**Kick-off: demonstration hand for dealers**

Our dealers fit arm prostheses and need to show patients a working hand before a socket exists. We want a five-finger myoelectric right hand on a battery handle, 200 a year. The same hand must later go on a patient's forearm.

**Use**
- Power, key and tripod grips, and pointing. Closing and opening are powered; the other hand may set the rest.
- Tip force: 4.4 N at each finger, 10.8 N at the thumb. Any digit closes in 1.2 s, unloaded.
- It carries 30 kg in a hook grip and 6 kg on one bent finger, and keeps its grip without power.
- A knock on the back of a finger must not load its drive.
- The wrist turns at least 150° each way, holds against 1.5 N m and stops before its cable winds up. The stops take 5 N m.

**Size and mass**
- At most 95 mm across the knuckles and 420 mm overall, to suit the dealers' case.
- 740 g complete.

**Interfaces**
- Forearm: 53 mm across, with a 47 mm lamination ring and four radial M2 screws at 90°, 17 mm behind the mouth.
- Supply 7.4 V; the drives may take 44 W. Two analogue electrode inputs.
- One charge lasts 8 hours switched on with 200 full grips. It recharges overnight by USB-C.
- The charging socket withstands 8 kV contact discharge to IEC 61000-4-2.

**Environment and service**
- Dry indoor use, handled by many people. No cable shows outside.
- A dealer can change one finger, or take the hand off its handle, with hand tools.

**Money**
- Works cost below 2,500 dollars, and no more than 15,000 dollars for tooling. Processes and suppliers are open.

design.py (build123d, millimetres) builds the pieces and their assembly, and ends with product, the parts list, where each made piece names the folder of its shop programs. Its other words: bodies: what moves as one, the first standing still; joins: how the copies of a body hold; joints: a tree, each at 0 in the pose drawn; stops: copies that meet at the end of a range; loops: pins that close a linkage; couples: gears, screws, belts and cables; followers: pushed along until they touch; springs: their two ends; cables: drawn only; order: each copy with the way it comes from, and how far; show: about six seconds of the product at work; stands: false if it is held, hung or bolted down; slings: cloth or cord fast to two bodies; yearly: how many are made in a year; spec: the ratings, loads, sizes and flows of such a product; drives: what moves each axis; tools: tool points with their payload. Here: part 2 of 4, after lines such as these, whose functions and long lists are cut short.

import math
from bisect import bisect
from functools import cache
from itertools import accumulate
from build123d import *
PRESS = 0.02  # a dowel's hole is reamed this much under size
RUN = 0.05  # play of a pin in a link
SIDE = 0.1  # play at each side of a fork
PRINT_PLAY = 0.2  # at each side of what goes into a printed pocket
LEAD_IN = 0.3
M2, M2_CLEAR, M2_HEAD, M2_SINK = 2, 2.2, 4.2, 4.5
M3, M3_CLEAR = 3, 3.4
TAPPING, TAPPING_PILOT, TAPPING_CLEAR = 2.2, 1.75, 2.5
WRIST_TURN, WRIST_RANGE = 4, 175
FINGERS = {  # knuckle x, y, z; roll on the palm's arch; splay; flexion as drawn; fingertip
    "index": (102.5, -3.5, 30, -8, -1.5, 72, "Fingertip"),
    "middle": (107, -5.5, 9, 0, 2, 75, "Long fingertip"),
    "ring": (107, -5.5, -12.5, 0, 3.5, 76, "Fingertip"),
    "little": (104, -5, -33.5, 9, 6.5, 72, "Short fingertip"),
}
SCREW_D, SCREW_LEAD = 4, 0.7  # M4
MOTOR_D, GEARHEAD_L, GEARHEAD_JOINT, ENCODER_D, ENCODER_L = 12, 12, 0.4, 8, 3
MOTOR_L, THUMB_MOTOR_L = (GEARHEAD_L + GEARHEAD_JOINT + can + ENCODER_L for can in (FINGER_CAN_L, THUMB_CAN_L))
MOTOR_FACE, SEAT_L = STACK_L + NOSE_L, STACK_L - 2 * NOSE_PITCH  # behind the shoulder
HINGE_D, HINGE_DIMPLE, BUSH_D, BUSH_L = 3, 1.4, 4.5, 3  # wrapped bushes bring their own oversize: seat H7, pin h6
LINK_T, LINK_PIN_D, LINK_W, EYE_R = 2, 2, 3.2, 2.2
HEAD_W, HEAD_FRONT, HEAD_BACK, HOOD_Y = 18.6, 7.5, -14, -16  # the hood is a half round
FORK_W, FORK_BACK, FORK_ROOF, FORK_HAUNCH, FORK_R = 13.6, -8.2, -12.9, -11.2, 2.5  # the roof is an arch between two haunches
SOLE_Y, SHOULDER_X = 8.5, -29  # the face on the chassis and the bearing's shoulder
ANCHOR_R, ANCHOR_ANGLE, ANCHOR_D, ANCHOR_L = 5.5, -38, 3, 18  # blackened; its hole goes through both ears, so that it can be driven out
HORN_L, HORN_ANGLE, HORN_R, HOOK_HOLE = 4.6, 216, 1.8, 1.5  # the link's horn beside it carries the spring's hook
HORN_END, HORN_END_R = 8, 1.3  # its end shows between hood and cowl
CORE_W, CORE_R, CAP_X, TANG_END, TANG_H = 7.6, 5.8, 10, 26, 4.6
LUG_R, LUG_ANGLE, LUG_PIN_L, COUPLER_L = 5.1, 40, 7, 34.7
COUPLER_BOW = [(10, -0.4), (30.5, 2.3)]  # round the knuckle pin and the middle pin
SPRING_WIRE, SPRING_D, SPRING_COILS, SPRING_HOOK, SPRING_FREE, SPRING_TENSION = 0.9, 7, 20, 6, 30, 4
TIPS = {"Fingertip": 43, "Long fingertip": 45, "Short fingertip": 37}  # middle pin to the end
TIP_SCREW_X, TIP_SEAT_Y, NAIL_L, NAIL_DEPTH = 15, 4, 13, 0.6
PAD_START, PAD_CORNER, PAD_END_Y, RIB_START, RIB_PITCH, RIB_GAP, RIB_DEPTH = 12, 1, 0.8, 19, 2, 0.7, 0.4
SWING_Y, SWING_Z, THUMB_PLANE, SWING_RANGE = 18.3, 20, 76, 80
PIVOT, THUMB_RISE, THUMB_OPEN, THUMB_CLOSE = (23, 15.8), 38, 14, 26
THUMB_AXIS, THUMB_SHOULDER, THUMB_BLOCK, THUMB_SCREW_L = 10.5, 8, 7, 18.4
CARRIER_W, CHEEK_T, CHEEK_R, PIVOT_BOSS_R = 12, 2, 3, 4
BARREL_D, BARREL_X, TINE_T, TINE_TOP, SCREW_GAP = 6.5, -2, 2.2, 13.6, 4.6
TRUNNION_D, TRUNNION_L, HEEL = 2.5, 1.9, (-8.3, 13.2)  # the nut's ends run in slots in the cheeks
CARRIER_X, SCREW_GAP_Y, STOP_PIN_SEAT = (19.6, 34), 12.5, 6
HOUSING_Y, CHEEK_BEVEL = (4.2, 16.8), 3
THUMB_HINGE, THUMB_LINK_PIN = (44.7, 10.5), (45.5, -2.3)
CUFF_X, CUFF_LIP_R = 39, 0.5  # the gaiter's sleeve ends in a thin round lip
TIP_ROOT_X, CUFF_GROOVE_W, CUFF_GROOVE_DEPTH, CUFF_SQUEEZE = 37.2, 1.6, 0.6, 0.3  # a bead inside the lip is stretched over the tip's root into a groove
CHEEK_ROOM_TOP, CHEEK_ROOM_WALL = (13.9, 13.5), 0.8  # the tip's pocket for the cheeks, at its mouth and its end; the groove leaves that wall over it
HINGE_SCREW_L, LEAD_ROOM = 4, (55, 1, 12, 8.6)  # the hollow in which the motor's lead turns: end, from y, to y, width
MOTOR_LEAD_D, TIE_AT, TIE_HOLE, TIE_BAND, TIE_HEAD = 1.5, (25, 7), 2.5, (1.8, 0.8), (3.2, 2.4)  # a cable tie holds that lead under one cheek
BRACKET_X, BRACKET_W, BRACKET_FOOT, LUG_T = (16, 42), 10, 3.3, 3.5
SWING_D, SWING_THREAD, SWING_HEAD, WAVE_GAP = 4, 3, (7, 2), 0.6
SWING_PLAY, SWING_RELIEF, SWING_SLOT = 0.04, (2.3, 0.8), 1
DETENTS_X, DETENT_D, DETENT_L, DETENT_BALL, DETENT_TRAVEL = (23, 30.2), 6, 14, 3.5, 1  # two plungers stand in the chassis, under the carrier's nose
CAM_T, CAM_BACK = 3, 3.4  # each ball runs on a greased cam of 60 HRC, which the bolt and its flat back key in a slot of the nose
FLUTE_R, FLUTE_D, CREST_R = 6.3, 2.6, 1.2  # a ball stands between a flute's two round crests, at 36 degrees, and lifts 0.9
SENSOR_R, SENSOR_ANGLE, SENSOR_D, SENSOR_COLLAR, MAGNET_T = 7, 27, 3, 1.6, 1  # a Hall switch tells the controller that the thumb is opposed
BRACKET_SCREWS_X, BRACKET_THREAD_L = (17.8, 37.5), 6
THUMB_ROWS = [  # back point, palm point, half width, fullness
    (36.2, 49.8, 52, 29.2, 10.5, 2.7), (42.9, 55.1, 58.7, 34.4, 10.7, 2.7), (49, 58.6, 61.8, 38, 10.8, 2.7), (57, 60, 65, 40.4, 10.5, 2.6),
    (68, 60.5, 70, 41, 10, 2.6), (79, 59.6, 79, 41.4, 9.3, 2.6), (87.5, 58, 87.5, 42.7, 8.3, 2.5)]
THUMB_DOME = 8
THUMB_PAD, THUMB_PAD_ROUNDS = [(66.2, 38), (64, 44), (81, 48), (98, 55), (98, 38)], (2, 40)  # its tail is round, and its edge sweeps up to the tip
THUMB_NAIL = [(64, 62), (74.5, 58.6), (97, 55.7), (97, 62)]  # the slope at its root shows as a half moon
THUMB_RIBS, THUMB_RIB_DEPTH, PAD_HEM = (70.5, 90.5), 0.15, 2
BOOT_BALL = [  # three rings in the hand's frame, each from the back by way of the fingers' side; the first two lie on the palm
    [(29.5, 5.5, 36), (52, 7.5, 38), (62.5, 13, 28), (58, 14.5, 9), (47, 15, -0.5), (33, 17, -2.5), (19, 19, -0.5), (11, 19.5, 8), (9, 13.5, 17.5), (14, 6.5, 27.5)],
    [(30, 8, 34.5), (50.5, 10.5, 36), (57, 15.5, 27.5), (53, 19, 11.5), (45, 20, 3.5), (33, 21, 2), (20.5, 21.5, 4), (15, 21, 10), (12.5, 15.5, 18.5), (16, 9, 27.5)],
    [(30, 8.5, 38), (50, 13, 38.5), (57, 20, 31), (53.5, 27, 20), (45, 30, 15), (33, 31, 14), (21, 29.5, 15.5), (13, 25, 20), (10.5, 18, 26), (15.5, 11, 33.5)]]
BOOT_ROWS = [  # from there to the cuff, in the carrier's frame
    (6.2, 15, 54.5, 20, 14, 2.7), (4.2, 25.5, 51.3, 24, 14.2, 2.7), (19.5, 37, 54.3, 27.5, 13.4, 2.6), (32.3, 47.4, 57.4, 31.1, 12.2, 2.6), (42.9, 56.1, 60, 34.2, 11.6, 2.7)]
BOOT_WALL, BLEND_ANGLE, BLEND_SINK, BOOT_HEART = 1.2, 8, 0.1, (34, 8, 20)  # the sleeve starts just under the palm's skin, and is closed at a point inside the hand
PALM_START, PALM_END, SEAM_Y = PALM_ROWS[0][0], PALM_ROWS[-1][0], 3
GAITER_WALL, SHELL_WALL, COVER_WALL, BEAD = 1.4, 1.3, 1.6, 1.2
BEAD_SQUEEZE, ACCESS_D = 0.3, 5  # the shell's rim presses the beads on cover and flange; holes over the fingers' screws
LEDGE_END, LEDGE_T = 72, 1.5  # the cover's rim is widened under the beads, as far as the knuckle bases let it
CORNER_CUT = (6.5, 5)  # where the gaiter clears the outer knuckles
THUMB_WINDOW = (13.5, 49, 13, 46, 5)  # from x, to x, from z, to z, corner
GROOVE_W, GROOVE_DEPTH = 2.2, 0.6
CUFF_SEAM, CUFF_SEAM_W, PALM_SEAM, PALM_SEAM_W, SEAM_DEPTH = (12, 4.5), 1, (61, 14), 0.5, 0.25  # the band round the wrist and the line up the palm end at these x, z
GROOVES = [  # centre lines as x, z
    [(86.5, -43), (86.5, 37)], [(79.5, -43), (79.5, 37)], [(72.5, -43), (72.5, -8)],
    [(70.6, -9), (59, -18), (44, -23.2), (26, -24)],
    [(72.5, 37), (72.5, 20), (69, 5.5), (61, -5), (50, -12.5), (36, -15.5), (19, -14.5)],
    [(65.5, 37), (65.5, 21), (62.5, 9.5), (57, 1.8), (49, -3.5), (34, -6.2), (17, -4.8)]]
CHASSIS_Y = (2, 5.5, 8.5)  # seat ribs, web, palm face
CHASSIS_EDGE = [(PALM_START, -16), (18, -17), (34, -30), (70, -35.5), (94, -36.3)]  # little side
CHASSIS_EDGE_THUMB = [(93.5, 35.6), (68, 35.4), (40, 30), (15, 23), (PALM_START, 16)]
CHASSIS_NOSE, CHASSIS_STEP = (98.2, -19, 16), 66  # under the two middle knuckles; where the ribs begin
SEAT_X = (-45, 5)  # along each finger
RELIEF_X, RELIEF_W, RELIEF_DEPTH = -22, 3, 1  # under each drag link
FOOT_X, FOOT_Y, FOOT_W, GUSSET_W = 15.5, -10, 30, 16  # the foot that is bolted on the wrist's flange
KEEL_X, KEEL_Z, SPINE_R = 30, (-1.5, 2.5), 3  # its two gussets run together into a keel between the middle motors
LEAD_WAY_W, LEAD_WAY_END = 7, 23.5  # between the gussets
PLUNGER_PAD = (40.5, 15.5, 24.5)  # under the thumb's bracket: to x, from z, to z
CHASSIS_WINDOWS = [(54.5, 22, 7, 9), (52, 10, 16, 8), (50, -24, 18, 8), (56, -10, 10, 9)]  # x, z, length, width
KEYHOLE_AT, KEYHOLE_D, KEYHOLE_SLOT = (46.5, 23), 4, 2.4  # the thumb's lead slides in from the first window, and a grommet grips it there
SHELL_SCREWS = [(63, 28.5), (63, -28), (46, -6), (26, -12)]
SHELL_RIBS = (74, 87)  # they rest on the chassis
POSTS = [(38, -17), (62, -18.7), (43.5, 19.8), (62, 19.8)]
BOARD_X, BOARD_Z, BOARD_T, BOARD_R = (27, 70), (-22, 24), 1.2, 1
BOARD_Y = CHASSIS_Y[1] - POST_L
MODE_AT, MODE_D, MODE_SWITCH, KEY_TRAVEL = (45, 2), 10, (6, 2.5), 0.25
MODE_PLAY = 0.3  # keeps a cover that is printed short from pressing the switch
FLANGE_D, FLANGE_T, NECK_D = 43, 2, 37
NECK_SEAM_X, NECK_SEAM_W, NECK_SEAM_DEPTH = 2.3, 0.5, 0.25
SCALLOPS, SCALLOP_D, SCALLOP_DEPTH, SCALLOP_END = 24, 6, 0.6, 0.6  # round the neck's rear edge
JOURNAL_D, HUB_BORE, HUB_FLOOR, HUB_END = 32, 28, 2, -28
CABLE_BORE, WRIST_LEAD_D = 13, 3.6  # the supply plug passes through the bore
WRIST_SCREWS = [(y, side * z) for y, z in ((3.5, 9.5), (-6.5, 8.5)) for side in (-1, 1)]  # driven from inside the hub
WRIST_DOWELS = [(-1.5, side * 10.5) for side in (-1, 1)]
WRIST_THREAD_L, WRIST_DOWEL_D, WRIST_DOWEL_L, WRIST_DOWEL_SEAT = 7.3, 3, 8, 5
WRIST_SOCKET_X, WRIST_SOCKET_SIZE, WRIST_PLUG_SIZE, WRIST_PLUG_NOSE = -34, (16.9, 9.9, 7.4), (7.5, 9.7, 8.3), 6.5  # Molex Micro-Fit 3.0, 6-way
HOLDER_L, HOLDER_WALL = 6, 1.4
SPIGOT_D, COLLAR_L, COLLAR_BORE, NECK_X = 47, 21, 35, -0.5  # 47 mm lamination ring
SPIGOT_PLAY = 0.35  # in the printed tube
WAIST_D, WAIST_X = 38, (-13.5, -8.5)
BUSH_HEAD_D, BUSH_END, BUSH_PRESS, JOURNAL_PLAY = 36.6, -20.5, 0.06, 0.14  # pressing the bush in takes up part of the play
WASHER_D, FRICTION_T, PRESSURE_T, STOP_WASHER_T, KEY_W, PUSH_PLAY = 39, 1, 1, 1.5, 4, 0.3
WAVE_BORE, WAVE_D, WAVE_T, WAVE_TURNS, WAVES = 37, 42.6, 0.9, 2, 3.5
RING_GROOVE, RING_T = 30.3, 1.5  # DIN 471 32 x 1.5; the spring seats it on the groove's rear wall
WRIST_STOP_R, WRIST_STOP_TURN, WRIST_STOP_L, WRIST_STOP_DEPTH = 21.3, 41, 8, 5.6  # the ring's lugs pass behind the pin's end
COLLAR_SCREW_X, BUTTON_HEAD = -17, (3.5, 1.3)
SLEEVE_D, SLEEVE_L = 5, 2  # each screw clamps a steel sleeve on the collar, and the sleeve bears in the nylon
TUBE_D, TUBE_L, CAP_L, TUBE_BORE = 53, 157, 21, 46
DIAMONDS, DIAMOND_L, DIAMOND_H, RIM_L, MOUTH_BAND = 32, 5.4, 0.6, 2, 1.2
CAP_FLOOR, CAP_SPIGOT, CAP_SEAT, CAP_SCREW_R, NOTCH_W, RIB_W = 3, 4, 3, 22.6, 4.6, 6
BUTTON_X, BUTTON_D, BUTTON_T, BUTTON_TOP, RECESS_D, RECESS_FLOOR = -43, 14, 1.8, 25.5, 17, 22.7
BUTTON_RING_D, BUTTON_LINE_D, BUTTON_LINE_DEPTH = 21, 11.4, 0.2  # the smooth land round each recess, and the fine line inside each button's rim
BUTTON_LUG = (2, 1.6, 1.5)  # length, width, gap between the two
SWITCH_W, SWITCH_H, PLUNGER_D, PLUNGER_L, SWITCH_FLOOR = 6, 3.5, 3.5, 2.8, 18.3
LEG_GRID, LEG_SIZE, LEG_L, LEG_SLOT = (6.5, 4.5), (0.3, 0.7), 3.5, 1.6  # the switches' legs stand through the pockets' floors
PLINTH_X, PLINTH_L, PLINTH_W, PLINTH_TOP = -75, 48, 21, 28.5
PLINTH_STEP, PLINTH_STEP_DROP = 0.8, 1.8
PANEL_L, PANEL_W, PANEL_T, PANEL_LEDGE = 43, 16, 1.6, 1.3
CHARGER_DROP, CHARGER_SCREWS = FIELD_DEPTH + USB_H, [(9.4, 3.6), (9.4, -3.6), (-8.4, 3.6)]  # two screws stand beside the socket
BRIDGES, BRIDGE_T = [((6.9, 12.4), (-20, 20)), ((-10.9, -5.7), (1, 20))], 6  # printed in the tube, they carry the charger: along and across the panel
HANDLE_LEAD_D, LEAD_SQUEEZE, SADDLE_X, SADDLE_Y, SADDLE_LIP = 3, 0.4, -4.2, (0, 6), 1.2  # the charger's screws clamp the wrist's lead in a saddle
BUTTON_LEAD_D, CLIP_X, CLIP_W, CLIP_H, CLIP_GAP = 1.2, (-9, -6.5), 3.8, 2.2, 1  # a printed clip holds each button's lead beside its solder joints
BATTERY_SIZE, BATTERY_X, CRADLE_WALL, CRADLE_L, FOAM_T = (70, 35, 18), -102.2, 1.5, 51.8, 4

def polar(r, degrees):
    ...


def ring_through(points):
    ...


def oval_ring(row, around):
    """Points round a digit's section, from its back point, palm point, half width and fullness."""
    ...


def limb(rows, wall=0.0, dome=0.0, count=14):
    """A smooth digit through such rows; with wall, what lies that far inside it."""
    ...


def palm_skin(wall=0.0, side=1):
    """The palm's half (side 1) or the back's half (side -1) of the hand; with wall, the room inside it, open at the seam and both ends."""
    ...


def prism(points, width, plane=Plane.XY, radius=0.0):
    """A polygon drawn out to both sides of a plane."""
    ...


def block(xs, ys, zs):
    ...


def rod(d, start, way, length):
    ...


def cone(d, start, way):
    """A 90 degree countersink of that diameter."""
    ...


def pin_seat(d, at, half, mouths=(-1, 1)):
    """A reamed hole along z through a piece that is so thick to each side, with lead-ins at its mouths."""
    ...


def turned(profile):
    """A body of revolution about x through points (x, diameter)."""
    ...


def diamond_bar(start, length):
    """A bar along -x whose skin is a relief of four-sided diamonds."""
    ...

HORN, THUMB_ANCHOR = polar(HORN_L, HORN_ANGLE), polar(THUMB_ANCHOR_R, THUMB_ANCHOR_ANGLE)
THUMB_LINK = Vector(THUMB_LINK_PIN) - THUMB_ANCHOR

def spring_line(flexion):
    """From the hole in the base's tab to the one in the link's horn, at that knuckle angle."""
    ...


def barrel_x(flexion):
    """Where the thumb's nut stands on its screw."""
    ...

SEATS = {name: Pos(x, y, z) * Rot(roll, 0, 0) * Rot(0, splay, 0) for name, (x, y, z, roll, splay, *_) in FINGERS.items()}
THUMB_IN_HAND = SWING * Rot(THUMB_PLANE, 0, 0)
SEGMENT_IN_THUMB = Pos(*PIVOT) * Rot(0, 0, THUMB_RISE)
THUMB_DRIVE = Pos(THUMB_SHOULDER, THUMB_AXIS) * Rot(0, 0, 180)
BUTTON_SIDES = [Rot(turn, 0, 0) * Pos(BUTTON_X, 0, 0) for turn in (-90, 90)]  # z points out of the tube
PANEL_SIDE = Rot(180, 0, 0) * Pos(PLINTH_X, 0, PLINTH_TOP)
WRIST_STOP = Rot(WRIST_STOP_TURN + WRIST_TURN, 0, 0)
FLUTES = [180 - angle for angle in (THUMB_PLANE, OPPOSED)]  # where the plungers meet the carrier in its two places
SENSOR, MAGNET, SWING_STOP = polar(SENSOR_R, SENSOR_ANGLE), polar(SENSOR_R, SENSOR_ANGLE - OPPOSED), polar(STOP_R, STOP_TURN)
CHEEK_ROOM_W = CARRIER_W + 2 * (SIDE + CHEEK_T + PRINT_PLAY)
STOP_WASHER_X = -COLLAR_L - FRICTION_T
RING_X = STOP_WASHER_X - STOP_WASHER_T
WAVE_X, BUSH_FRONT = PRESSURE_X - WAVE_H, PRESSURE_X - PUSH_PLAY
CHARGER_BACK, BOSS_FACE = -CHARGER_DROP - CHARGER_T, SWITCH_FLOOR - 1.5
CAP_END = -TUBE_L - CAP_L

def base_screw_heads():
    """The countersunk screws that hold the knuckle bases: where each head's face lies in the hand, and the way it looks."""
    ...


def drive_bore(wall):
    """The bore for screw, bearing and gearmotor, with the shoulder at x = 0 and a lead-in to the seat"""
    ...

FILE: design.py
def bowed_link(length, bow, anchor_d, horn=None):
    with BuildPart() as link:
        with BuildSketch():
            with BuildLine(mode=Mode.PRIVATE) as spine:
                FilletPolyline((0, 0), *bow, (length, 0), radius=6)
            SlotArc(spine.wire(), LINK_W)
            if horn:
                SlotCenterPoint(horn / 2, horn, 2 * HORN_R)
                SlotCenterPoint(horn.normalized() * HORN_END / 2, horn.normalized() * HORN_END, 2 * HORN_END_R)
                with Locations(horn):
                    Circle(HOOK_HOLE / 2, mode=Mode.SUBTRACT)
            Circle(EYE_R + (anchor_d - LINK_PIN_D) / 2)
            with Locations((length, 0)):
                Circle(EYE_R)
                Circle((LINK_PIN_D + RUN) / 2, mode=Mode.SUBTRACT)
            Circle((anchor_d + RUN) / 2, mode=Mode.SUBTRACT)
        extrude(amount=LINK_T / 2, both=True)
    return link.part


def make_coupling_link():
    return bowed_link(COUPLER_L, COUPLER_BOW, ANCHOR_D, HORN)


def spring_length(flexion):
    """Between the middles of the wire in its two hooks."""
    return spring_line(flexion).length - HOOK_HOLE + SPRING_WIRE


@cache
def tip_body(length, wall=0.0):
    stations = [(CAP_X, 6.2, 7), (CAP_X + (length - CAP_X) * 0.35, 6.1, 6.7), (length - 10, 5.2, 5.7), (length - 3.5, 4.2, 5)]
    return limb([(x, -high, x, high, half, 2.8) for x, high, half in stations], wall, 3.5, 22)


def pad_zone(length):
    return prism([(PAD_START, 9), (PAD_START, TIP_SEAT_Y), (TANG_END, TIP_SEAT_Y), (length + 1, PAD_END_Y), (length + 1, 9)], HEAD_W, radius=PAD_CORNER)


def nail_zone(length):
    root = length - NAIL_L
    return prism([(root - 1.5, -6.5), (root, NAIL_DEPTH - 5.55), (length + 1, NAIL_DEPTH - 4), (length + 1, -6.5)], HEAD_W)


def fingertip(length):
    with BuildPart() as tip:
        add(tip_body(length))
        add([pad_zone(length), nail_zone(length)], mode=Mode.SUBTRACT)
        half_w, palm, back = CORE_W / 2 + PRINT_PLAY, TANG_H / 2, -TANG_H / 2 - 1.5 * PRINT_PLAY  # the screw draws the palm wall flat on the tang
        add(block((0, TANG_END + 0.5), (back, palm), (-half_w, half_w)), mode=Mode.SUBTRACT)
        add(prism([(CAP_X - 1, back - 2), (CAP_X + 1.2, back), (CAP_X + 1.2, palm), (CAP_X - 1, palm + 2.2)], 2 * half_w), mode=Mode.SUBTRACT)
        add(prism([(CAP_X + 1.2, back), (CAP_X + 2, -palm), (TIP_SCREW_X - 1, -palm), (TIP_SCREW_X - 1, back)], half_w))  # bears on the tang's back, and spares the screw
        add(rod(M2_CLEAR, (TIP_SCREW_X, 0, 0), (0, 1, 0), 9), mode=Mode.SUBTRACT)
    return tip.part


def tread(inner, first, last, ys):
    """The gaps between a pad's ribs."""
    count = int((last - first) / RIB_PITCH) + 1
    return [block((first + k * RIB_PITCH, first + k * RIB_PITCH + RIB_GAP), ys, (-12, 12)) - inner for k in range(count)]


def pad_relief(length):
    return [*tread(tip_body(length, RIB_DEPTH), RIB_START, length - 3, (PAD_END_Y + 1.3, 9)), rod(M2_HEAD, (TIP_SCREW_X, TIP_SEAT_Y, 0), (0, 1, 0), 6)]


def finger_pad(length):
    with BuildPart() as pad:
        add(tip_body(length))
        add(pad_zone(length), mode=Mode.INTERSECT)
        add(pad_relief(length), mode=Mode.SUBTRACT)
    return pad.part


def make_fingertip():
    return fingertip(TIPS["Fingertip"])


def make_long_fingertip():
    return fingertip(TIPS["Long fingertip"])


def make_short_fingertip():
    return fingertip(TIPS["Short fingertip"])


def make_finger_pad():
    return finger_pad(TIPS["Fingertip"])


def make_long_finger_pad():
    return finger_pad(TIPS["Long fingertip"])


def make_short_finger_pad():
    return finger_pad(TIPS["Short fingertip"])


# ================================================================ thumb
def on_segment(x, y):
    """A point of the thumb's first segment, in the carrier's frame."""
    return (SEGMENT_IN_THUMB * Pos(x, y)).position


def stop_arc(count):
    """Points along the way of the carrier's stop pin."""
    return [SWING_STOP.rotate(Axis.Z, THUMB_PLANE - SWING_RANGE * k / (count - 1)) for k in range(count)]


def make_thumb_bracket():
    """Stands on the chassis and carries the swing bolt"""
    sole, half = CHASSIS_Y[2] - SWING_Y, BRACKET_W / 2
    with BuildPart() as bracket:
        with BuildSketch(Plane.YZ.offset(BRACKET_X[0])) as end_view:
            Polygon((sole, -half), (-0.5, -half), (9, 2.1), (8.2, 7.5), (3, 9), (-3, 9), (sole + BRACKET_FOOT, half), (sole, half), align=None)
            fillet([v for v in end_view.vertices() if v.X > -4], 3)
            fillet([v for v in end_view.vertices() if abs(v.X - sole - BRACKET_FOOT) < 0.1], 5.5)
        extrude(amount=BRACKET_X[1] - BRACKET_X[0])
        add(block((BRACKET_X[0] + LUG_T, CARRIER_X[1] + WAVE_GAP), (sole + BRACKET_FOOT, 12), (-12, 12)), mode=Mode.SUBTRACT)
        with BuildSketch(Plane.YZ.offset(BRACKET_X[0])):  # the stop pin runs in this arc
            with BuildLine(mode=Mode.PRIVATE) as arc:
                ThreePointArc(*stop_arc(3))
            SlotArc(arc.wire(), LINK_PIN_D + SIDE)
        extrude(amount=LUG_T, mode=Mode.SUBTRACT)
        add(rod(SWING_THREAD, (BRACKET_X[0], 0, 0), (1, 0, 0), LUG_T), mode=Mode.SUBTRACT)
        add([rod(SWING_D, (CARRIER_X[1], 0, 0), (1, 0, 0), 12), cone(SWING_D + 2 * LEAD_IN, (BRACKET_X[1], 0, 0), (-1, 0, 0))], mode=Mode.SUBTRACT)
        add(rod(SENSOR_D + SIDE, (CARRIER_X[1], SENSOR.X, SENSOR.Y), (1, 0, 0), 12), mode=Mode.SUBTRACT)
        add([rod(DETENT_D + 2 * SIDE, (x, sole, 0), (0, 1, 0), BRACKET_FOOT) for x in DETENTS_X], mode=Mode.SUBTRACT)
        add([rod(M2, (x, sole, 0), (0, 1, 0), BRACKET_THREAD_L) for x in BRACKET_SCREWS_X], mode=Mode.SUBTRACT)
    return bracket.part


def make_swing_bolt():
    """A shoulder bolt"""
    shoulder, head = BRACKET_X[0] + LUG_T, BRACKET_X[1] + SIDE
    head_d, head_l = SWING_HEAD
    shank, (relief_d, relief_l) = SWING_D - SWING_PLAY, SWING_RELIEF
    with BuildPart() as bolt:
        add(turned([(BRACKET_X[0], 0), (BRACKET_X[0], SWING_THREAD - 0.8), (BRACKET_X[0] + 0.4, SWING_THREAD), (shoulder - relief_l, SWING_THREAD),
                    (shoulder - relief_l, relief_d), (shoulder, relief_d), (shoulder, shank), (head, shank), (head, head_d),
                    (head + head_l, head_d), (head + head_l, 0)]))
        with Locations((head + head_l, 0, 0)):
            Box(2 * SWING_SLOT, SWING_SLOT, 2 * head_d, mode=Mode.SUBTRACT)
    return bolt.part


def carrier_outline():
    """Its shoulder is the stop on which the segment's housing lands when the thumb is closed."""
    rear, front = CARRIER_X
    half, outer = CARRIER_W / 2, BARREL_D / 2 + TINE_T
    closed = SEGMENT_IN_THUMB * Rot(0, 0, -THUMB_CLOSE)
    land = (closed * Pos(THUMB_BLOCK - 0.8, HOUSING_Y[0])).position
    land_end = land + (front - land.X, (front - land.X) * math.tan(math.radians(THUMB_RISE - THUMB_CLOSE)))
    with BuildSketch() as side_view:
        Polygon((rear, -half), (front, -half), land_end, land, on_segment(6.3, 4.7), on_segment(BARREL_X + outer, 6.6),
                on_segment(BARREL_X + outer, TINE_TOP), on_segment(BARREL_X - outer, TINE_TOP), on_segment(BARREL_X - outer, 5),
                (rear, 11.5), align=None)
        fillet([v for v in side_view.vertices() if v.Y > 0], 1.6)
        with Locations(SEGMENT_IN_THUMB * Pos(BARREL_X, THUMB_AXIS + 4.2)):
            SlotCenterToCenter(10, BARREL_D + RUN, rotation=90, mode=Mode.SUBTRACT)
    return side_view.sketch


def make_thumb_carrier():
    """Swings on the bolt; its fork holds the thumb's nut while the screw walks through it"""
    (rear, front), half = CARRIER_X, CARRIER_W / 2
    with BuildPart() as carrier:
        extrude(carrier_outline(), amount=half, both=True)
        with BuildSketch(Plane.YZ):  # round about the swing axis
            Circle(half)
            Rectangle(40, 2 * CARRIER_W, align=(Align.MIN, Align.CENTER))
        extrude(amount=50, mode=Mode.INTERSECT)
        add(block((0, 50), (SCREW_GAP_Y, 40), (-SCREW_GAP / 2, SCREW_GAP / 2)), mode=Mode.SUBTRACT)
        add([pin_seat(BUSH_D, PIVOT, half), pin_seat(LINK_PIN_D - PRESS, on_segment(THUMB_ANCHOR.X, THUMB_ANCHOR.Y), half, [-1])], mode=Mode.SUBTRACT)
        add([rod(SWING_D, (rear, 0, 0), (1, 0, 0), front - rear), cone(SWING_D + 2 * LEAD_IN, (front, 0, 0), (-1, 0, 0))], mode=Mode.SUBTRACT)
        add(rod(LINK_PIN_D - PRESS, (rear, SWING_STOP.X, SWING_STOP.Y), (1, 0, 0), STOP_PIN_SEAT), mode=Mode.SUBTRACT)
        add(rod(SENSOR_D + SIDE, (front, MAGNET.X, MAGNET.Y), (-1, 0, 0), MAGNET_T + SIDE), mode=Mode.SUBTRACT)
        add([block((x - (CAM_T + SIDE) / 2, x + (CAM_T + SIDE) / 2), (-CARRIER_W, CAM_BACK), (-half, half)) for x in DETENTS_X], mode=Mode.SUBTRACT)
    return carrier.part


def cam_outline():
    with BuildSketch(Plane.YZ) as cam:
        Circle(CARRIER_W / 2)
        with Locations(*[polar(FLUTE_R, angle) for angle in FLUTES]):
            Circle(FLUTE_D / 2, mode=Mode.SUBTRACT)
        fillet([v for v in cam.vertices() if v.X < CAM_BACK and abs(math.hypot(v.X, v.Y) - CARRIER_W / 2) < PRESS], CREST_R)
        with Locations((CAM_BACK, 0)):
            Rectangle(CARRIER_W, CARRIER_W, align=(Align.MIN, Align.CENTER), mode=Mode.SUBTRACT)
    return cam.sketch


def make_detent_cam():
    """One flute for the lateral place and one for the opposed"""
    with BuildPart() as cam:
        extrude(cam_outline(), amount=CAM_T / 2, both=True)
        add(rod(SWING_D, (-CAM_T, 0, 0), (1, 0, 0), 2 * CAM_T), mode=Mode.SUBTRACT)
    return cam.part


def cheek_outline():
    (low, high), housing_end = HOUSING_Y, THUMB_SHOULDER + MOTOR_FACE
    with BuildSketch() as side_view:
        Polygon((-PIVOT_BOSS_R, -PIVOT_BOSS_R), (3, -PIVOT_BOSS_R), (housing_end + 4, low), (THUMB_HINGE[0] + CHEEK_R, THUMB_AXIS - CHEEK_R - 1),
                (THUMB_HINGE[0] + CHEEK_R, THUMB_AXIS + CHEEK_R - 0.5), (housing_end + 7, THUMB_AXIS + CHEEK_R), (housing_end + 1, high),
                (THUMB_BLOCK - 1, high), HEEL, (HEEL[0], 4), align=None)
        fillet(side_view.vertices().sort_by_distance(HEEL)[1:], 2.5)
        fillet(side_view.vertices().sort_by_distance(HEEL)[0], 1)
    return side_view.sketch


def nut_guide():
    """The slot in each cheek that takes the fork's side force off the screw; it is open at the heel."""
    with BuildSketch() as guide:
        with Locations((barrel_x(-THUMB_OPEN) + 0.5 - 6, THUMB_AXIS)):
            SlotCenterToCenter(12, TRUNNION_D + RUN)
    return guide.sketch


def make_thumb_segment():
    """Two cheeks joined by the drive's housing"""
    (low, high), gap, housing_end = HOUSING_Y, CARRIER_W / 2 + SIDE, THUMB_SHOULDER + MOTOR_FACE
    with BuildPart() as segment:
        extrude(cheek_outline(), amount=gap + CHEEK_T, both=True)
        add(block((-20, THUMB_BLOCK), (-10, 20), (-gap, gap)), mode=Mode.SUBTRACT)
        extrude(nut_guide(), amount=CARRIER_W, both=True, mode=Mode.SUBTRACT)
        add(block((housing_end, 60), (-10, 20), (-gap, gap)), mode=Mode.SUBTRACT)
        add(block((0, 60), (-10, low), (-gap, gap)), mode=Mode.SUBTRACT)
        for side in (-1, 1):  # bevels under the gaiter
            edge = [(high + 1, side * (gap + CHEEK_T - CHEEK_BEVEL - 1)), (high + 1, side * (gap + CHEEK_T + 1)), (high - CHEEK_BEVEL - 1, side * (gap + CHEEK_T + 1))]
            add(prism(edge, 120, Plane.YZ), mode=Mode.SUBTRACT)
        add(THUMB_DRIVE * drive_bore(THUMB_SHOULDER - THUMB_BLOCK), mode=Mode.SUBTRACT)
        add([pin_seat(HINGE_D - PRESS, (0, 0), gap + CHEEK_T), pin_seat(M2, THUMB_HINGE, gap + CHEEK_T, [])], mode=Mode.SUBTRACT)
        add(rod(TIE_HOLE, (*TIE_AT, gap), (0, 0, 1), CHEEK_T), mode=Mode.SUBTRACT)
    return segment.part


def make_thumb_nut():
    with BuildPart() as nut:
        Cylinder(BARREL_D / 2, CARRIER_W)
        Cylinder(TRUNNION_D / 2, CARRIER_W + 2 * TRUNNION_L)
        chamfer([e for e in nut.edges().filter_by(GeomType.CIRCLE) if e.radius > TRUNNION_D], LEAD_IN)
        add(rod(SCREW_D, (-BARREL_D, 0, 0), (1, 0, 0), 2 * BARREL_D), mode=Mode.SUBTRACT)
    return nut.part


def make_thumb_link():
    return bowed_link(THUMB_LINK.length, [(4.2, -2.5), (16, -2.5)], LINK_PIN_D)


@cache
def thumb_body(wall=0.0):
    return limb(THUMB_ROWS, wall, THUMB_DOME, 24)


def thumb_pad_zone():
    with BuildPart() as zone:
        with BuildSketch() as side_view:
            Polygon(*THUMB_PAD, align=None)
            for corner, radius in zip(THUMB_PAD[1:], THUMB_PAD_ROUNDS):
                fillet(side_view.vertices().sort_by_distance(corner)[0], radius)
        extrude(amount=15, both=True)
    return zone.part


def thumb_trims():
    """The flat of the nail, the plane of the root, and the groove for the gaiter's bead."""
    root, band = (SEGMENT_IN_THUMB * block(xs, (-20, 30), (-15, 15)) for xs in ((20, TIP_ROOT_X), (CUFF_X, CUFF_X + CUFF_GROOVE_W)))
    top, side = CHEEK_ROOM_TOP[0] + CHEEK_ROOM_WALL, CHEEK_ROOM_W / 2 + CHEEK_ROOM_WALL
    wall = prism([(0, -side), (top, -side), (top, side), (0, side)], 100, Plane.YZ, 1.5 * CHEEK_ROOM_WALL)
    return [prism(THUMB_NAIL, 30), root, band - thumb_body(CUFF_GROOVE_DEPTH) - SEGMENT_IN_THUMB * wall]


def make_thumb_tip():
    hinge, link_pin = on_segment(*THUMB_HINGE), on_segment(*THUMB_LINK_PIN)
    with BuildPart() as tip:
        add(thumb_body())
        add([thumb_pad_zone(), *thumb_trims()], mode=Mode.SUBTRACT)
        mouth, motor_end = TIP_ROOT_X - 4, THUMB_SHOULDER + MOTOR_FACE + THUMB_MOTOR_L
        can_end, (room_end, low, high, room_w) = motor_end - ENCODER_L + 0.8, LEAD_ROOM
        add(SEGMENT_IN_THUMB * prism([(mouth, THUMB_AXIS - 9), (THUMB_HINGE[0] + 4, THUMB_AXIS - 5.2), (THUMB_HINGE[0] + 4, CHEEK_ROOM_TOP[1]),
                                      (mouth, CHEEK_ROOM_TOP[0])], CHEEK_ROOM_W, radius=1.5), mode=Mode.SUBTRACT)
        add(SEGMENT_IN_THUMB * Pos(0, THUMB_AXIS) * turned([(mouth, 0), (mouth, MOTOR_D + 1.8), (can_end, MOTOR_D + 0.7), (can_end, ENCODER_D + 1.4),
                                                            (motor_end + 1.2, ENCODER_D + 1.4), (motor_end + 1.2, 0)]), mode=Mode.SUBTRACT)
        add(SEGMENT_IN_THUMB * prism([(mouth - 3, low), (room_end, low), (room_end, high), (mouth - 3, high)], room_w, radius=3), mode=Mode.SUBTRACT)
        eye_end, eye_low = THUMB_LINK_PIN[0] + EYE_R + 0.3, THUMB_LINK_PIN[1] - EYE_R - 0.3
        add(SEGMENT_IN_THUMB * prism([(mouth, eye_low - 0.6), (eye_end, eye_low), (eye_end, THUMB_AXIS), (mouth, THUMB_AXIS)], LINK_T + 2 * PRINT_PLAY, radius=EYE_R),
            mode=Mode.SUBTRACT)
        with Locations(hinge):
            Hole((LINK_PIN_D + RUN) / 2)
        with Locations(link_pin):
            Hole((LINK_PIN_D - 2 * PRESS) / 2)
    return tip.part


def thumb_tread():
    return [gap & Pos(0, -PAD_HEM) * thumb_pad_zone() for gap in tread(thumb_body(THUMB_RIB_DEPTH), *THUMB_RIBS, (30, 60))]


def make_thumb_pad():
    with BuildPart() as pad:
        add(thumb_body())
        add(thumb_pad_zone(), mode=Mode.INTERSECT)
        add(thumb_tread(), mode=Mode.SUBTRACT)
    return pad.part


@cache
def boot_rings(around=32):
    """Points round the gaiter's sleeve, in the hand's frame: from the palm's skin over the ball of the thumb and the elbow to the cuff."""
    palm = palm_skin(BLEND_SINK).faces().sort_by(SortBy.AREA)[-1]
    feet, roots, ball = ([ring @ ((j + 0.5) / around) for j in range(around)] for ring in map(ring_through, BOOT_BALL))
    feet, roots = ([palm.closest_points(point)[0] for point in ring] for ring in (feet, roots))
    for j, foot in enumerate(feet):  # the blend leaves the skin at a flat angle
        out, run = palm.normal_at(foot), roots[j] - foot
        roots[j] += out * (max(-run.dot(out), 0) + run.length * math.tan(math.radians(BLEND_ANGLE)))
    rings = [feet, roots, ball, *([(THUMB_IN_HAND * Pos(point)).position for point in oval_ring(row, around)] for row in BOOT_ROWS)]
    for _ in range(2):  # rounds the corners between the rings
        rings = [rings[0], *([p + (q - p) * t for p, q in zip(a, b)] for a, b in zip(rings, rings[1:]) for t in (0.25, 0.75)), rings[-1]]
    return rings


@cache
def boot_skin(inside=False):
    """The sleeve as a body that is closed inside the palm, or the room in it."""
    rings, sections = boot_rings(), []
    for k, ring in enumerate(rings):
        before, after = rings[max(k - 1, 0)], rings[min(k + 1, len(rings) - 1)]
        wall = inside * (GAITER_WALL if k < len(rings) / 4 else BOOT_WALL)
        inward = [(after[j] - before[j]).cross(ring[(j + 1) % len(ring)] - ring[j - 1]).normalized() for j in range(len(ring))]
        sections.append(ring_through([point + way * wall for point, way in zip(ring, inward)]))
    ends = (BOOT_HEART, sections[0]), (sum(rings[-1], Vector()) / len(rings[-1]), sections[-1])
    shells = [Shell.make_loft(sections), *(Shell.make_loft([Vertex(middle), section], ruled=True) for middle, section in ends)]
    skin = Solid(Shell([face for shell in shells for face in shell.faces()])).fix()
    return skin if inside else skin.fillet(CUFF_LIP_R, skin.edges().filter_by(lambda edge: edge.is_closed).sort_by(Axis.Z)[-1:])


def boot_rooms():
    """Inside the sleeve, and inside the bead of its cuff."""
    cuff, mouth = (THUMB_IN_HAND * SEGMENT_IN_THUMB * block((x, CUFF_X + 3), (-20, 30), (-15, 15)) for x in (CUFF_X, CUFF_X - 1))
    return boot_skin(True) - cuff, THUMB_IN_HAND * limb(THUMB_ROWS, CUFF_GROOVE_DEPTH + CUFF_SQUEEZE) & mouth


# ================================================================ palm
def across_palm(y):
    """A sketch plane at that y whose coordinates are the hand's x and z; it looks toward the back."""
    return Plane.XZ.offset(-y)


def seat_sides(name):
    """A knuckle base lies between two ribs; the outer two seats are open toward the edge."""
    half = FORK_W / 2 + RUN
    return -half * (2 if name == "little" else 1), half * (2 if name == "index" else 1)


def chassis_outline():
    nose, nose_low, nose_high = CHASSIS_NOSE
    with BuildSketch(across_palm(CHASSIS_Y[2])) as plan:
        Polygon(*CHASSIS_EDGE, (CHASSIS_EDGE[-1][0] + 1.6, nose_low - 5), (nose, nose_low), (nose, nose_high), (CHASSIS_EDGE_THUMB[0][0], nose_high + 6),
                *CHASSIS_EDGE_THUMB, align=None)
        fillet(plan.vertices(), 3)
        for x, z, length, width in CHASSIS_WINDOWS:
            with Locations((x, z)):
                RectangleRounded(length, width, 3, mode=Mode.SUBTRACT)
    return plan.sketch

def spine_outline(ribs=False):
    """Foot, gussets and keel, seen from the back; with ribs, also the plungers' pad and the land for the knuckle bases."""
    (low, high), (pad_end, pad_low, pad_high), foot, gusset = KEEL_Z, PLUNGER_PAD, FOOT_W / 2, GUSSET_W / 2
    front = [(CHASSIS_STEP, -45), (105, -45), (105, 45), (CHASSIS_STEP, 45)] if ribs else []
    flank = [(FOOT_X, pad_low), (pad_end, pad_low), (pad_end, pad_high), (0, pad_high)] if ribs else [(FOOT_X, foot), (0, foot)]
    with BuildSketch(across_palm(CHASSIS_Y[1])) as plan:
        Polygon((0, -foot), (FOOT_X, -foot), (FOOT_X, -gusset), (KEEL_X, low), (CHASSIS_STEP, low), *front, (CHASSIS_STEP, high), (KEEL_X, high),
                (FOOT_X, gusset), *flank, align=None)
        fillet([v for v in plan.vertices() if 0 < v.X < CHASSIS_STEP + ribs and (abs(v.Y) < foot or v.Y == pad_low)], SPINE_R)
    return plan.sketch


def lead_way():
    with BuildSketch(across_palm(CABLE_BORE / 2)) as way_in:
        SlotOverall(2 * LEAD_WAY_END, LEAD_WAY_W)
    return way_in.sketch


def keyhole():
    with BuildSketch(across_palm(CHASSIS_Y[2])) as hole:
        with Locations(KEYHOLE_AT):
            Circle(KEYHOLE_D / 2)
            Rectangle(CHASSIS_WINDOWS[0][0] - KEYHOLE_AT[0], KEYHOLE_SLOT, align=(Align.MIN, Align.CENTER))
    return hole.sketch


def make_chassis():
    """The plate that carries fingers, thumb and board, on a foot and a keel that take its bending into the wrist"""
    ribs, web, face = CHASSIS_Y
    with BuildPart() as relief:
        with BuildSketch(across_palm(SOLE_Y)):
            SlotOverall(-2 * RELIEF_X, RELIEF_W)
        extrude(amount=-RELIEF_DEPTH)
    with BuildPart() as chassis:
        extrude(spine_outline(), amount=web - FOOT_Y, dir=(0, -1, 0))
        add(prism([(KEEL_X, FOOT_Y), (CHASSIS_STEP, ribs), (CHASSIS_STEP, FOOT_Y)], FOOT_W), mode=Mode.SUBTRACT)
        extrude(spine_outline(ribs=True), amount=web - ribs, dir=(0, -1, 0))
        add(block((0, 105), (web, face), (-45, 45)))
        extrude(chassis_outline(), amount=face - FOOT_Y, dir=(0, -1, 0), mode=Mode.INTERSECT)
        extrude(lead_way(), amount=face - FOOT_Y, dir=(0, -1, 0), mode=Mode.SUBTRACT)
        extrude(keyhole(), amount=face - web, dir=(0, -1, 0), mode=Mode.SUBTRACT)
        add([SEATS[name] * block(SEAT_X, (0, SOLE_Y), seat_sides(name)) for name in FINGERS], mode=Mode.SUBTRACT)
        add([seat * relief.part for seat in SEATS.values()], mode=Mode.SUBTRACT)
        for head, out in base_screw_heads():
            add([rod(M2_CLEAR, head, -out, 8), cone(M2_SINK + 2, head + out, -out)], mode=Mode.SUBTRACT)
        add([rod(d, (x, 0, SWING_Z), (0, 1, 0), 12) for d, xs in ((M2_CLEAR, BRACKET_SCREWS_X), (DETENT_D, DETENTS_X)) for x in xs], mode=Mode.SUBTRACT)
        add([rod(M2, (x, 0, z), (0, 1, 0), 12) for x, z in POSTS + SHELL_SCREWS], mode=Mode.SUBTRACT)
        add([rod(M3, (PALM_START, y, z), (1, 0, 0), WRIST_THREAD_L) for y, z in WRIST_SCREWS], mode=Mode.SUBTRACT)
        for y, z in WRIST_DOWELS:
            mouth, seat_d = (PALM_START, y, z), WRIST_DOWEL_D - PRESS
            add([rod(seat_d, mouth, (1, 0, 0), WRIST_DOWEL_SEAT), cone(seat_d + 2 * LEAD_IN, mouth, (1, 0, 0))], mode=Mode.SUBTRACT)
    return chassis.part


def thumb_window(more=0.0):
    x0, x1, z0, z1, corner = THUMB_WINDOW
    with BuildPart() as window:
        with BuildSketch(across_palm(CHASSIS_Y[2] - more)):
            with Locations(((x0 + x1) / 2, (z0 + z1) / 2)):
                RectangleRounded(x1 - x0 + 2 * more, z1 - z0 + 2 * more, corner)
        extrude(amount=-30)
    return window.part


def knuckle_corner(more=0.0):
    back, up = CORNER_CUT
    return prism([(PALM_END - 2 * back - more, SEAM_Y - up), (PALM_END + back, SEAM_Y - up), (PALM_END + back - more, SEAM_Y + 2 * up)], 100)


def shell_room(bead=BEAD):
    """What the gaiter and its beads enclose."""
    return palm_skin(GAITER_WALL) & block((PALM_START + bead, PALM_END - BEAD), (SEAM_Y + bead, 40), (-50, 50))


def groove_cutters():
    cutters = []
    for points in GROOVES:
        with BuildPart() as cutter:
            with BuildSketch(across_palm(SEAM_Y + 3)):
                with BuildLine(mode=Mode.PRIVATE) as line:
                    Spline(*points) if len(points) > 2 else Line(*points)
                path = line.edge()
                left, right = ([path @ (k / 12) + (path % (k / 12)).cross(Vector(0, 0, side)) * GROOVE_W / 2 for k in range(13)] for side in (1, -1))
                with BuildLine():
                    Spline(*left)
                    Spline(*right)
                    ThreePointArc(left[0], path @ 0 - (path % 0) * GROOVE_W / 2, right[0])
                    ThreePointArc(left[-1], path @ 1 + (path % 1) * GROOVE_W / 2, right[-1])
                make_face()
            extrude(amount=-30)
        cutters.append(cutter.part)
    return (cutters[0] + cutters[1:]) - palm_skin(GROOVE_DEPTH)


def seam_cutters():
    (cuff_x, cuff_z), (line_x, line_z) = CUFF_SEAM, PALM_SEAM
    cuff = block((cuff_x - CUFF_SEAM_W / 2, cuff_x + CUFF_SEAM_W / 2), (0, 40), (-40, cuff_z))
    line = block((line_x, PALM_END + 1), (CHASSIS_Y[2], 40), (line_z - PALM_SEAM_W / 2, line_z + PALM_SEAM_W / 2))
    return [seam - palm_skin(SEAM_DEPTH) for seam in (cuff, line)]


def gaiter_outside():
    with BuildPart() as outside:
        add(palm_skin())
        for tool in (groove_cutters(), *seam_cutters(), knuckle_corner()):
            add(tool, mode=Mode.SUBTRACT)
        add(boot_skin())
    return outside.part


def gaiter_rooms():
    """The room for the palm shell, the opening between the beads, and the rooms in the thumb's sleeve."""
    return shell_room(), palm_skin(GAITER_WALL + SHELL_WALL - SIDE), *boot_rooms()


def make_gaiter():
    """The palm's skin and the thumb's sleeve are one moulding of Shore A 20."""
    with BuildPart() as gaiter:
        add(gaiter_outside())
        for room in gaiter_rooms():
            add(room, mode=Mode.SUBTRACT)
    return gaiter.part


def make_palm_shell():
    """Backs the gaiter, whose beads hook under its rim"""
    face = CHASSIS_Y[2]
    with BuildPart() as shell:
        add(shell_room(BEAD - BEAD_SQUEEZE))
        bosses = [rod(6.4, (x, face, z), (0, 1, 0), 20) for x, z in SHELL_SCREWS]
        ribs = [block((x, x + SHELL_WALL), (face, 20), (-30, 30)) for x in SHELL_RIBS]
        add(palm_skin(GAITER_WALL + SHELL_WALL) - [*bosses, *ribs], mode=Mode.SUBTRACT)
        add([thumb_window(1.2), knuckle_corner(0.5)], mode=Mode.SUBTRACT)
        add([rod(ACCESS_D, head - out, out, 12) for head, out in base_screw_heads() if head.X < PALM_END], mode=Mode.SUBTRACT)
        for x, z in SHELL_SCREWS:
            add([rod(M2_CLEAR, (x, face, z), (0, 1, 0), 2), rod(M2_HEAD + 0.2, (x, face + 1.2, z), (0, 1, 0), 20)], mode=Mode.SUBTRACT)
    return shell.part


COVER_SEAT = BOARD_Y - BOARD_T - 3  # under the heads of the cover's screws
MODE_FLANGE = BOARD_Y - BOARD_T - MODE_SWITCH[1] - 1.8


def make_back_cover():
    """Its four bosses clamp the board on its posts."""
    board_top = BOARD_Y - BOARD_T
    bosses = [rod(6.4, (x, board_top - 2, z), (0, -1, 0), 20) + rod(4.8, (x, board_top, z), (0, -1, 0), 3) for x, z in POSTS]
    guide = rod(MODE_D + 4, (MODE_AT[0], MODE_FLANGE, MODE_AT[1]), (0, -1, 0), 10)
    ledge = block((0, LEDGE_END), (SEAM_Y - LEDGE_T, SEAM_Y + LEDGE_T), (-50, 50))
    with BuildPart() as cover:
        add(palm_skin(0, -1))
        add(palm_skin(COVER_WALL, -1) - [*bosses, guide, ledge], mode=Mode.SUBTRACT)
        add(palm_skin(GAITER_WALL + SHELL_WALL, -1) & ledge, mode=Mode.SUBTRACT)
        for seat in SEATS.values():
            add(seat * block((HEAD_BACK - 0.4, 10), (-20, 12), (-12.5, 12.5)), mode=Mode.SUBTRACT)
        for x, z in POSTS:
            add([rod(M2_CLEAR, (x, board_top, z), (0, -1, 0), 4), rod(M2_HEAD, (x, COVER_SEAT, z), (0, -1, 0), 10)], mode=Mode.SUBTRACT)
        add(rod(MODE_D + 0.4, (MODE_AT[0], 0, MODE_AT[1]), (0, -1, 0), 30), mode=Mode.SUBTRACT)
    return cover.part


def make_mode_button():
    """Lies captive between its switch and the back cover"""
    foot = MODE_SWITCH[1]
    flange = BOARD_Y - BOARD_T - MODE_FLANGE - MODE_PLAY
    with BuildPart() as button:
        with BuildSketch(Plane.XZ):
            Polygon((0, foot), (1.5, foot), (1.5, flange - 1), (MODE_D / 2 + 1.2, flange - 1), (MODE_D / 2 + 1.2, flange), (MODE_D / 2, flange),
                    (MODE_D / 2, flange + 5.3), (0, flange + 5.3), align=None)
        revolve()
        fillet(button.edges().sort_by(Axis.Z)[-1], 0.8)
    return button.part


def make_main_board():
    with BuildPart() as board:
        with BuildSketch():
            with Locations((sum(BOARD_X) / 2, sum(BOARD_Z) / 2)):
                RectangleRounded(BOARD_X[1] - BOARD_X[0], BOARD_Z[1] - BOARD_Z[0], BOARD_R)
            with Locations(*POSTS):
                Circle(M2_CLEAR / 2, mode=Mode.SUBTRACT)
        extrude(amount=BOARD_T)
    return board.part


# ================================================================ wrist
def scallop_centres():
    return [polar((NECK_D + SCALLOP_D) / 2 - SCALLOP_DEPTH, 360 * k / SCALLOPS) for k in range(SCALLOPS)]


def make_wrist_hub():
    flange, journal = PALM_START - FLANGE_T, JOURNAL_D - JOURNAL_PLAY
    groove, seam, seam_d = (RING_X + SIDE, RING_X - RING_T), (NECK_SEAM_X + NECK_SEAM_W / 2, NECK_SEAM_X - NECK_SEAM_W / 2), NECK_D - 2 * NECK_SEAM_DEPTH
    with BuildPart() as hub:
        add(turned([(PALM_START, CABLE_BORE), (PALM_START, FLANGE_D), (flange, FLANGE_D), (flange, NECK_D),
                    (seam[0], NECK_D), (seam[0], seam_d), (seam[1], seam_d), (seam[1], NECK_D), (NECK_X, NECK_D), (NECK_X, journal),
                    (groove[0], journal), (groove[0], RING_GROOVE), (groove[1], RING_GROOVE), (groove[1], journal), (HUB_END + 0.8, journal), (HUB_END, journal - 1.6),
                    (HUB_END, HUB_BORE + 2 * LEAD_IN), (HUB_END + LEAD_IN, HUB_BORE), (HUB_FLOOR, HUB_BORE), (HUB_FLOOR, CABLE_BORE)]))
        add([rod(SCALLOP_D, (SCALLOP_END, at.X, at.Y), (-1, 0, 0), 3) for at in scallop_centres()], mode=Mode.SUBTRACT)
        add(block((HUB_END, STOP_WASHER_X + 0.5), (-KEY_W / 2, KEY_W / 2), (0, 20)), mode=Mode.SUBTRACT)
        add([rod(M3_CLEAR, (HUB_FLOOR, y, z), (1, 0, 0), PALM_START) for y, z in WRIST_SCREWS], mode=Mode.SUBTRACT)
        for y, z in WRIST_DOWELS:
            mouth, seat_d = (PALM_START, y, z), WRIST_DOWEL_D + RUN
            add([rod(seat_d, mouth, (-1, 0, 0), PALM_START - HUB_FLOOR), cone(seat_d + 2 * LEAD_IN, mouth, (-1, 0, 0))], mode=Mode.SUBTRACT)
    return hub.part


def make_socket_holder():
    """Bridges the hub's mouth and carries the wrist socket; a key reaches the wrist screws past it"""
    _, width, height = (size + 2 * PRINT_PLAY for size in WRIST_SOCKET_SIZE)
    outside, rear, front = HUB_BORE - 3 * SIDE, HUB_END - HOLDER_WALL, HUB_END + HOLDER_L
    bore, lip = outside - 2 * HOLDER_WALL, JOURNAL_D - 2
    with BuildPart() as holder:
        add(turned([(rear, bore), (rear, lip), (HUB_END, lip), (HUB_END, outside), (front - 0.5, outside), (front, outside - 1), (front, bore)]))
        with BuildSketch(Plane.YZ.offset(rear)):
            Circle(bore / 2)
            Rectangle(HUB_BORE, height + 2 * HOLDER_WALL, mode=Mode.INTERSECT)
            with Locations((0, PRINT_PLAY)):  # the socket is glued flat on one wall
                Rectangle(width, height, mode=Mode.SUBTRACT)
        extrude(amount=front - rear)
    return holder.part


def make_wrist_collar():
    outside = SPIGOT_D - SPIGOT_PLAY
    stop = polar(WRIST_STOP_R, -90)
    with BuildPart() as collar:
        add(turned([(0, FLANGE_D), (0, outside - 0.8), (-0.4, outside), (WAIST_X[1], outside), (WAIST_X[1], WAIST_D), (WAIST_X[0], WAIST_D), (WAIST_X[0], outside),
                    (0.5 - COLLAR_L, outside), (-COLLAR_L, outside - 1), (-COLLAR_L, COLLAR_BORE),
                    (WAVE_X - LEAD_IN, COLLAR_BORE), (WAVE_X, COLLAR_BORE + 2 * LEAD_IN), (WAVE_X, FLANGE_D)]))
        for turn in range(0, 360, 90):
            add(Rot(turn, 0, 0) * rod(M2, (COLLAR_SCREW_X, 0, 0), (0, 1, 0), SPIGOT_D), mode=Mode.SUBTRACT)
        add(WRIST_STOP * rod(LINK_PIN_D - PRESS, (-COLLAR_L, stop.X, stop.Y), (1, 0, 0), WRIST_STOP_DEPTH + 1), mode=Mode.SUBTRACT)
    return collar.part


def make_wrist_bush():
    """Its head centres the wave spring"""
    outside = COLLAR_BORE + BUSH_PRESS
    with BuildPart() as bush:
        add(turned([(BUSH_FRONT, JOURNAL_D + 2 * LEAD_IN), (BUSH_FRONT, BUSH_HEAD_D), (WAVE_X, BUSH_HEAD_D), (WAVE_X, outside), (BUSH_END + LEAD_IN, outside),
                    (BUSH_END, outside - 2 * LEAD_IN), (BUSH_END, JOURNAL_D), (BUSH_FRONT - LEAD_IN, JOURNAL_D)]))
    return bush.part


def make_pressure_washer():
    """Spreads the wave spring's crests over the front friction washer"""
    return make_ring(JOURNAL_D + 4 * SIDE, WAVE_D, PRESSURE_T)


def make_friction_washer():
    with BuildPart() as washer:
        with BuildSketch():
            Circle(WASHER_D / 2)
            Circle(JOURNAL_D / 2 + SIDE, mode=Mode.SUBTRACT)
        extrude(amount=FRICTION_T)
    return washer.part


def make_stop_washer():
    """Keyed to the hub; its finger meets the stop pin"""
    finger = 2 * (WRIST_STOP_R * math.sin(math.radians(180 - WRIST_RANGE)) - LINK_PIN_D / 2)
    with BuildPart() as washer:
        with BuildSketch():
            Circle(WASHER_D / 2)
            Rectangle(WRIST_STOP_R + 1.2, finger, align=(Align.MIN, Align.CENTER))
            Circle(JOURNAL_D / 2 + SIDE, mode=Mode.SUBTRACT)
            with Locations(Rot(0, 0, -WRIST_STOP_TURN) * Pos(JOURNAL_D / 2 - 0.7, 0)):
                Rectangle(3, KEY_W - 2 * SIDE)
        extrude(amount=STOP_WASHER_T)
    return washer.part


# ================================================================ handle
def cap_screw_ribs(xs):
    inner = CAP_SCREW_R - RIB_W / 2
    return [block(xs, (-RIB_W / 2, RIB_W / 2), (side * inner, side * TUBE_D)) for side in (-1, 1)]


def charger_seat():
    """A bridge beside the socket, a bracket beside the key, and the saddle for the wrist's lead, in the panel's frame"""
    heights, half = (CHARGER_BACK - BRIDGE_T, -PANEL_T), HANDLE_LEAD_D / 2
    with BuildPart() as seat:
        add([block(xs, ys, heights) for xs, ys in BRIDGES])
        add(block((SADDLE_X - half, SADDLE_X + half + SADDLE_LIP), SADDLE_Y, heights))
        add(block((SADDLE_X - half, SADDLE_X + half), SADDLE_Y, (CHARGER_BACK - HANDLE_LEAD_D + LEAD_SQUEEZE, 0)), mode=Mode.SUBTRACT)
        add([rod(TAPPING_PILOT, (x, y, 0), (0, 0, -1), PLINTH_TOP) for x, y in CHARGER_SCREWS], mode=Mode.SUBTRACT)
    return seat.part


def switch_boss():
    """Stands in the bore behind a button, with the clip for its lead"""
    y, heights = LEG_GRID[1] / 2, (BOSS_FACE - CLIP_H, BOSS_FACE)
    with BuildPart() as boss:
        add([rod(RECESS_D + 3, (0, 0, BOSS_FACE), (0, 0, 1), 10), block(CLIP_X, (y - CLIP_W / 2, y + CLIP_W / 2), heights)])
        add(block(CLIP_X, (y - CLIP_GAP / 2, y + CLIP_GAP / 2), heights), mode=Mode.SUBTRACT)
    return boss.part


def make_tube():
    cradle_stop = BATTERY_X + CRADLE_WALL
    with BuildPart() as room:  # the bore, with what stands in it
        add(turned([(1, 0), (1, SPIGOT_D + 2.8), (-0.4, SPIGOT_D), (-COLLAR_L, SPIGOT_D), (-COLLAR_L, TUBE_BORE), (cradle_stop + 2, TUBE_BORE), (cradle_stop + 2, TUBE_BORE - 4),
                    (cradle_stop, TUBE_BORE - 4), (cradle_stop, TUBE_BORE), (-TUBE_L - 1, TUBE_BORE), (-TUBE_L - 1, 0)]))
        add(cap_screw_ribs((-TUBE_L - 1, cradle_stop)), mode=Mode.SUBTRACT)
        add([*(side * switch_boss() for side in BUTTON_SIDES), PANEL_SIDE * charger_seat()], mode=Mode.SUBTRACT)
    with BuildPart() as plinth:
        with BuildSketch(Plane(PANEL_SIDE)):
            RectangleRounded(PLINTH_L, PLINTH_W, 5)
        extrude(amount=TUBE_BORE / 2 - PLINTH_TOP - 1)
        fillet(plinth.edges().group_by(Axis.Z)[0], PLINTH_STEP_DROP - SIDE)
        with BuildSketch(Plane(PANEL_SIDE).offset(-PLINTH_STEP_DROP)):
            RectangleRounded(PLINTH_L + 2 * PLINTH_STEP, PLINTH_W + 2 * PLINTH_STEP, 5 + PLINTH_STEP)
        extrude(amount=TUBE_BORE / 2 - PLINTH_TOP - 1)
    lands = rod(TUBE_D + 2 * SIDE, (0, 0, 0), (-1, 0, 0), TUBE_L) & rod(BUTTON_RING_D, (BUTTON_X, -TUBE_D, 0), (0, 1, 0), 2 * TUBE_D)
    band = turned([(0, 0), (0, TUBE_D - DIAMOND_H), (-LEAD_IN, TUBE_D + SIDE), (-MOUTH_BAND, TUBE_D + SIDE), (-MOUTH_BAND, 0)])
    with BuildPart() as openings:
        with BuildSketch(Plane(PANEL_SIDE)):
            RectangleRounded(PANEL_L + 2 * PRINT_PLAY, PANEL_W + 2 * PRINT_PLAY, 3 + PRINT_PLAY)
        extrude(amount=PANEL_T, both=True)
        with BuildSketch(Plane(PANEL_SIDE)):
            RectangleRounded(PANEL_L - 2 * PANEL_LEDGE, PANEL_W - 2 * PANEL_LEDGE, 1.5)
        extrude(amount=CHARGER_BACK)
        for side in BUTTON_SIDES:
            with BuildSketch(Plane(side).offset(RECESS_FLOOR)):
                Circle(RECESS_D / 2)
                with Locations((-BUTTON_D / 2, 0)):
                    Rectangle(2 * BUTTON_LUG[0] + 1, 2 * BUTTON_LUG[1] + BUTTON_LUG[2] + 0.6)
            extrude(amount=5)
            with BuildSketch(Plane(side).offset(SWITCH_FLOOR)):
                Rectangle(SWITCH_W + 2 * PRINT_PLAY, SWITCH_W + 2 * PRINT_PLAY)
            extrude(amount=5)
            with BuildSketch(Plane(side).offset(RECESS_FLOOR)):
                with GridLocations(LEG_GRID[0], 0, 2, 1):
                    Rectangle(LEG_SLOT, SWITCH_W + 2 * PRINT_PLAY)
            extrude(amount=SWITCH_FLOOR - RECESS_FLOOR - LEG_L)
        add([Rot(turn, 0, 0) * rod(SLEEVE_D - SIDE, (COLLAR_SCREW_X, SPIGOT_D / 2 - 1, 0), (0, 1, 0), 6) for turn in range(0, 360, 90)])
        add([rod(TAPPING_PILOT, (-TUBE_L, 0, side * CAP_SCREW_R), (1, 0, 0), 9) for side in (-1, 1)])
    with BuildPart() as tube:
        add([diamond_bar(-MOUTH_BAND, TUBE_L - MOUTH_BAND), band, plinth.part, lands])
        add([room.part, openings.part], mode=Mode.SUBTRACT)
    return tube.part


def make_end_cap():
    spigot = TUBE_BORE - 4 * SIDE
    with BuildPart() as room:
        add(rod(spigot - 3, (CAP_END + CAP_FLOOR, 0, 0), (1, 0, 0), CAP_L + CAP_SPIGOT))
        add([block((CAP_END, -TUBE_L), (-RIB_W / 2 - 1, RIB_W / 2 + 1), (side * (CAP_SCREW_R - RIB_W / 2 - 1), side * TUBE_D)) for side in (-1, 1)], mode=Mode.SUBTRACT)
        add([block((-TUBE_L, 0), (-RIB_W / 2 - 2 * SIDE, RIB_W / 2 + 2 * SIDE), (-TUBE_D, TUBE_D))])
    with BuildPart() as notches:
        with BuildSketch(Plane.YZ.offset(-TUBE_L - CAP_SEAT)):
            with Locations(*[(0, side * (CAP_SCREW_R + 3)) for side in (-1, 1)]):
                SlotCenterToCenter(6, NOTCH_W, rotation=90)
        extrude(amount=-CAP_L)
        add([rod(TAPPING_CLEAR, (-TUBE_L, 0, side * CAP_SCREW_R), (-1, 0, 0), CAP_L) for side in (-1, 1)])
    with BuildPart() as cap:
        add(diamond_bar(-TUBE_L, CAP_L - RIM_L))
        rim = TUBE_D - 2 * DIAMOND_H - 0.3
        add(turned([(CAP_END, 0), (CAP_END, rim - 1.6), (CAP_END + 0.8, rim), (CAP_END + RIM_L + 1, rim), (CAP_END + RIM_L + 1, spigot),
                    (CAP_SPIGOT - TUBE_L - 0.5, spigot), (CAP_SPIGOT - TUBE_L, spigot - 1), (CAP_SPIGOT - TUBE_L, 0)]))
        add([room.part, notches.part], mode=Mode.SUBTRACT)
    return cap.part
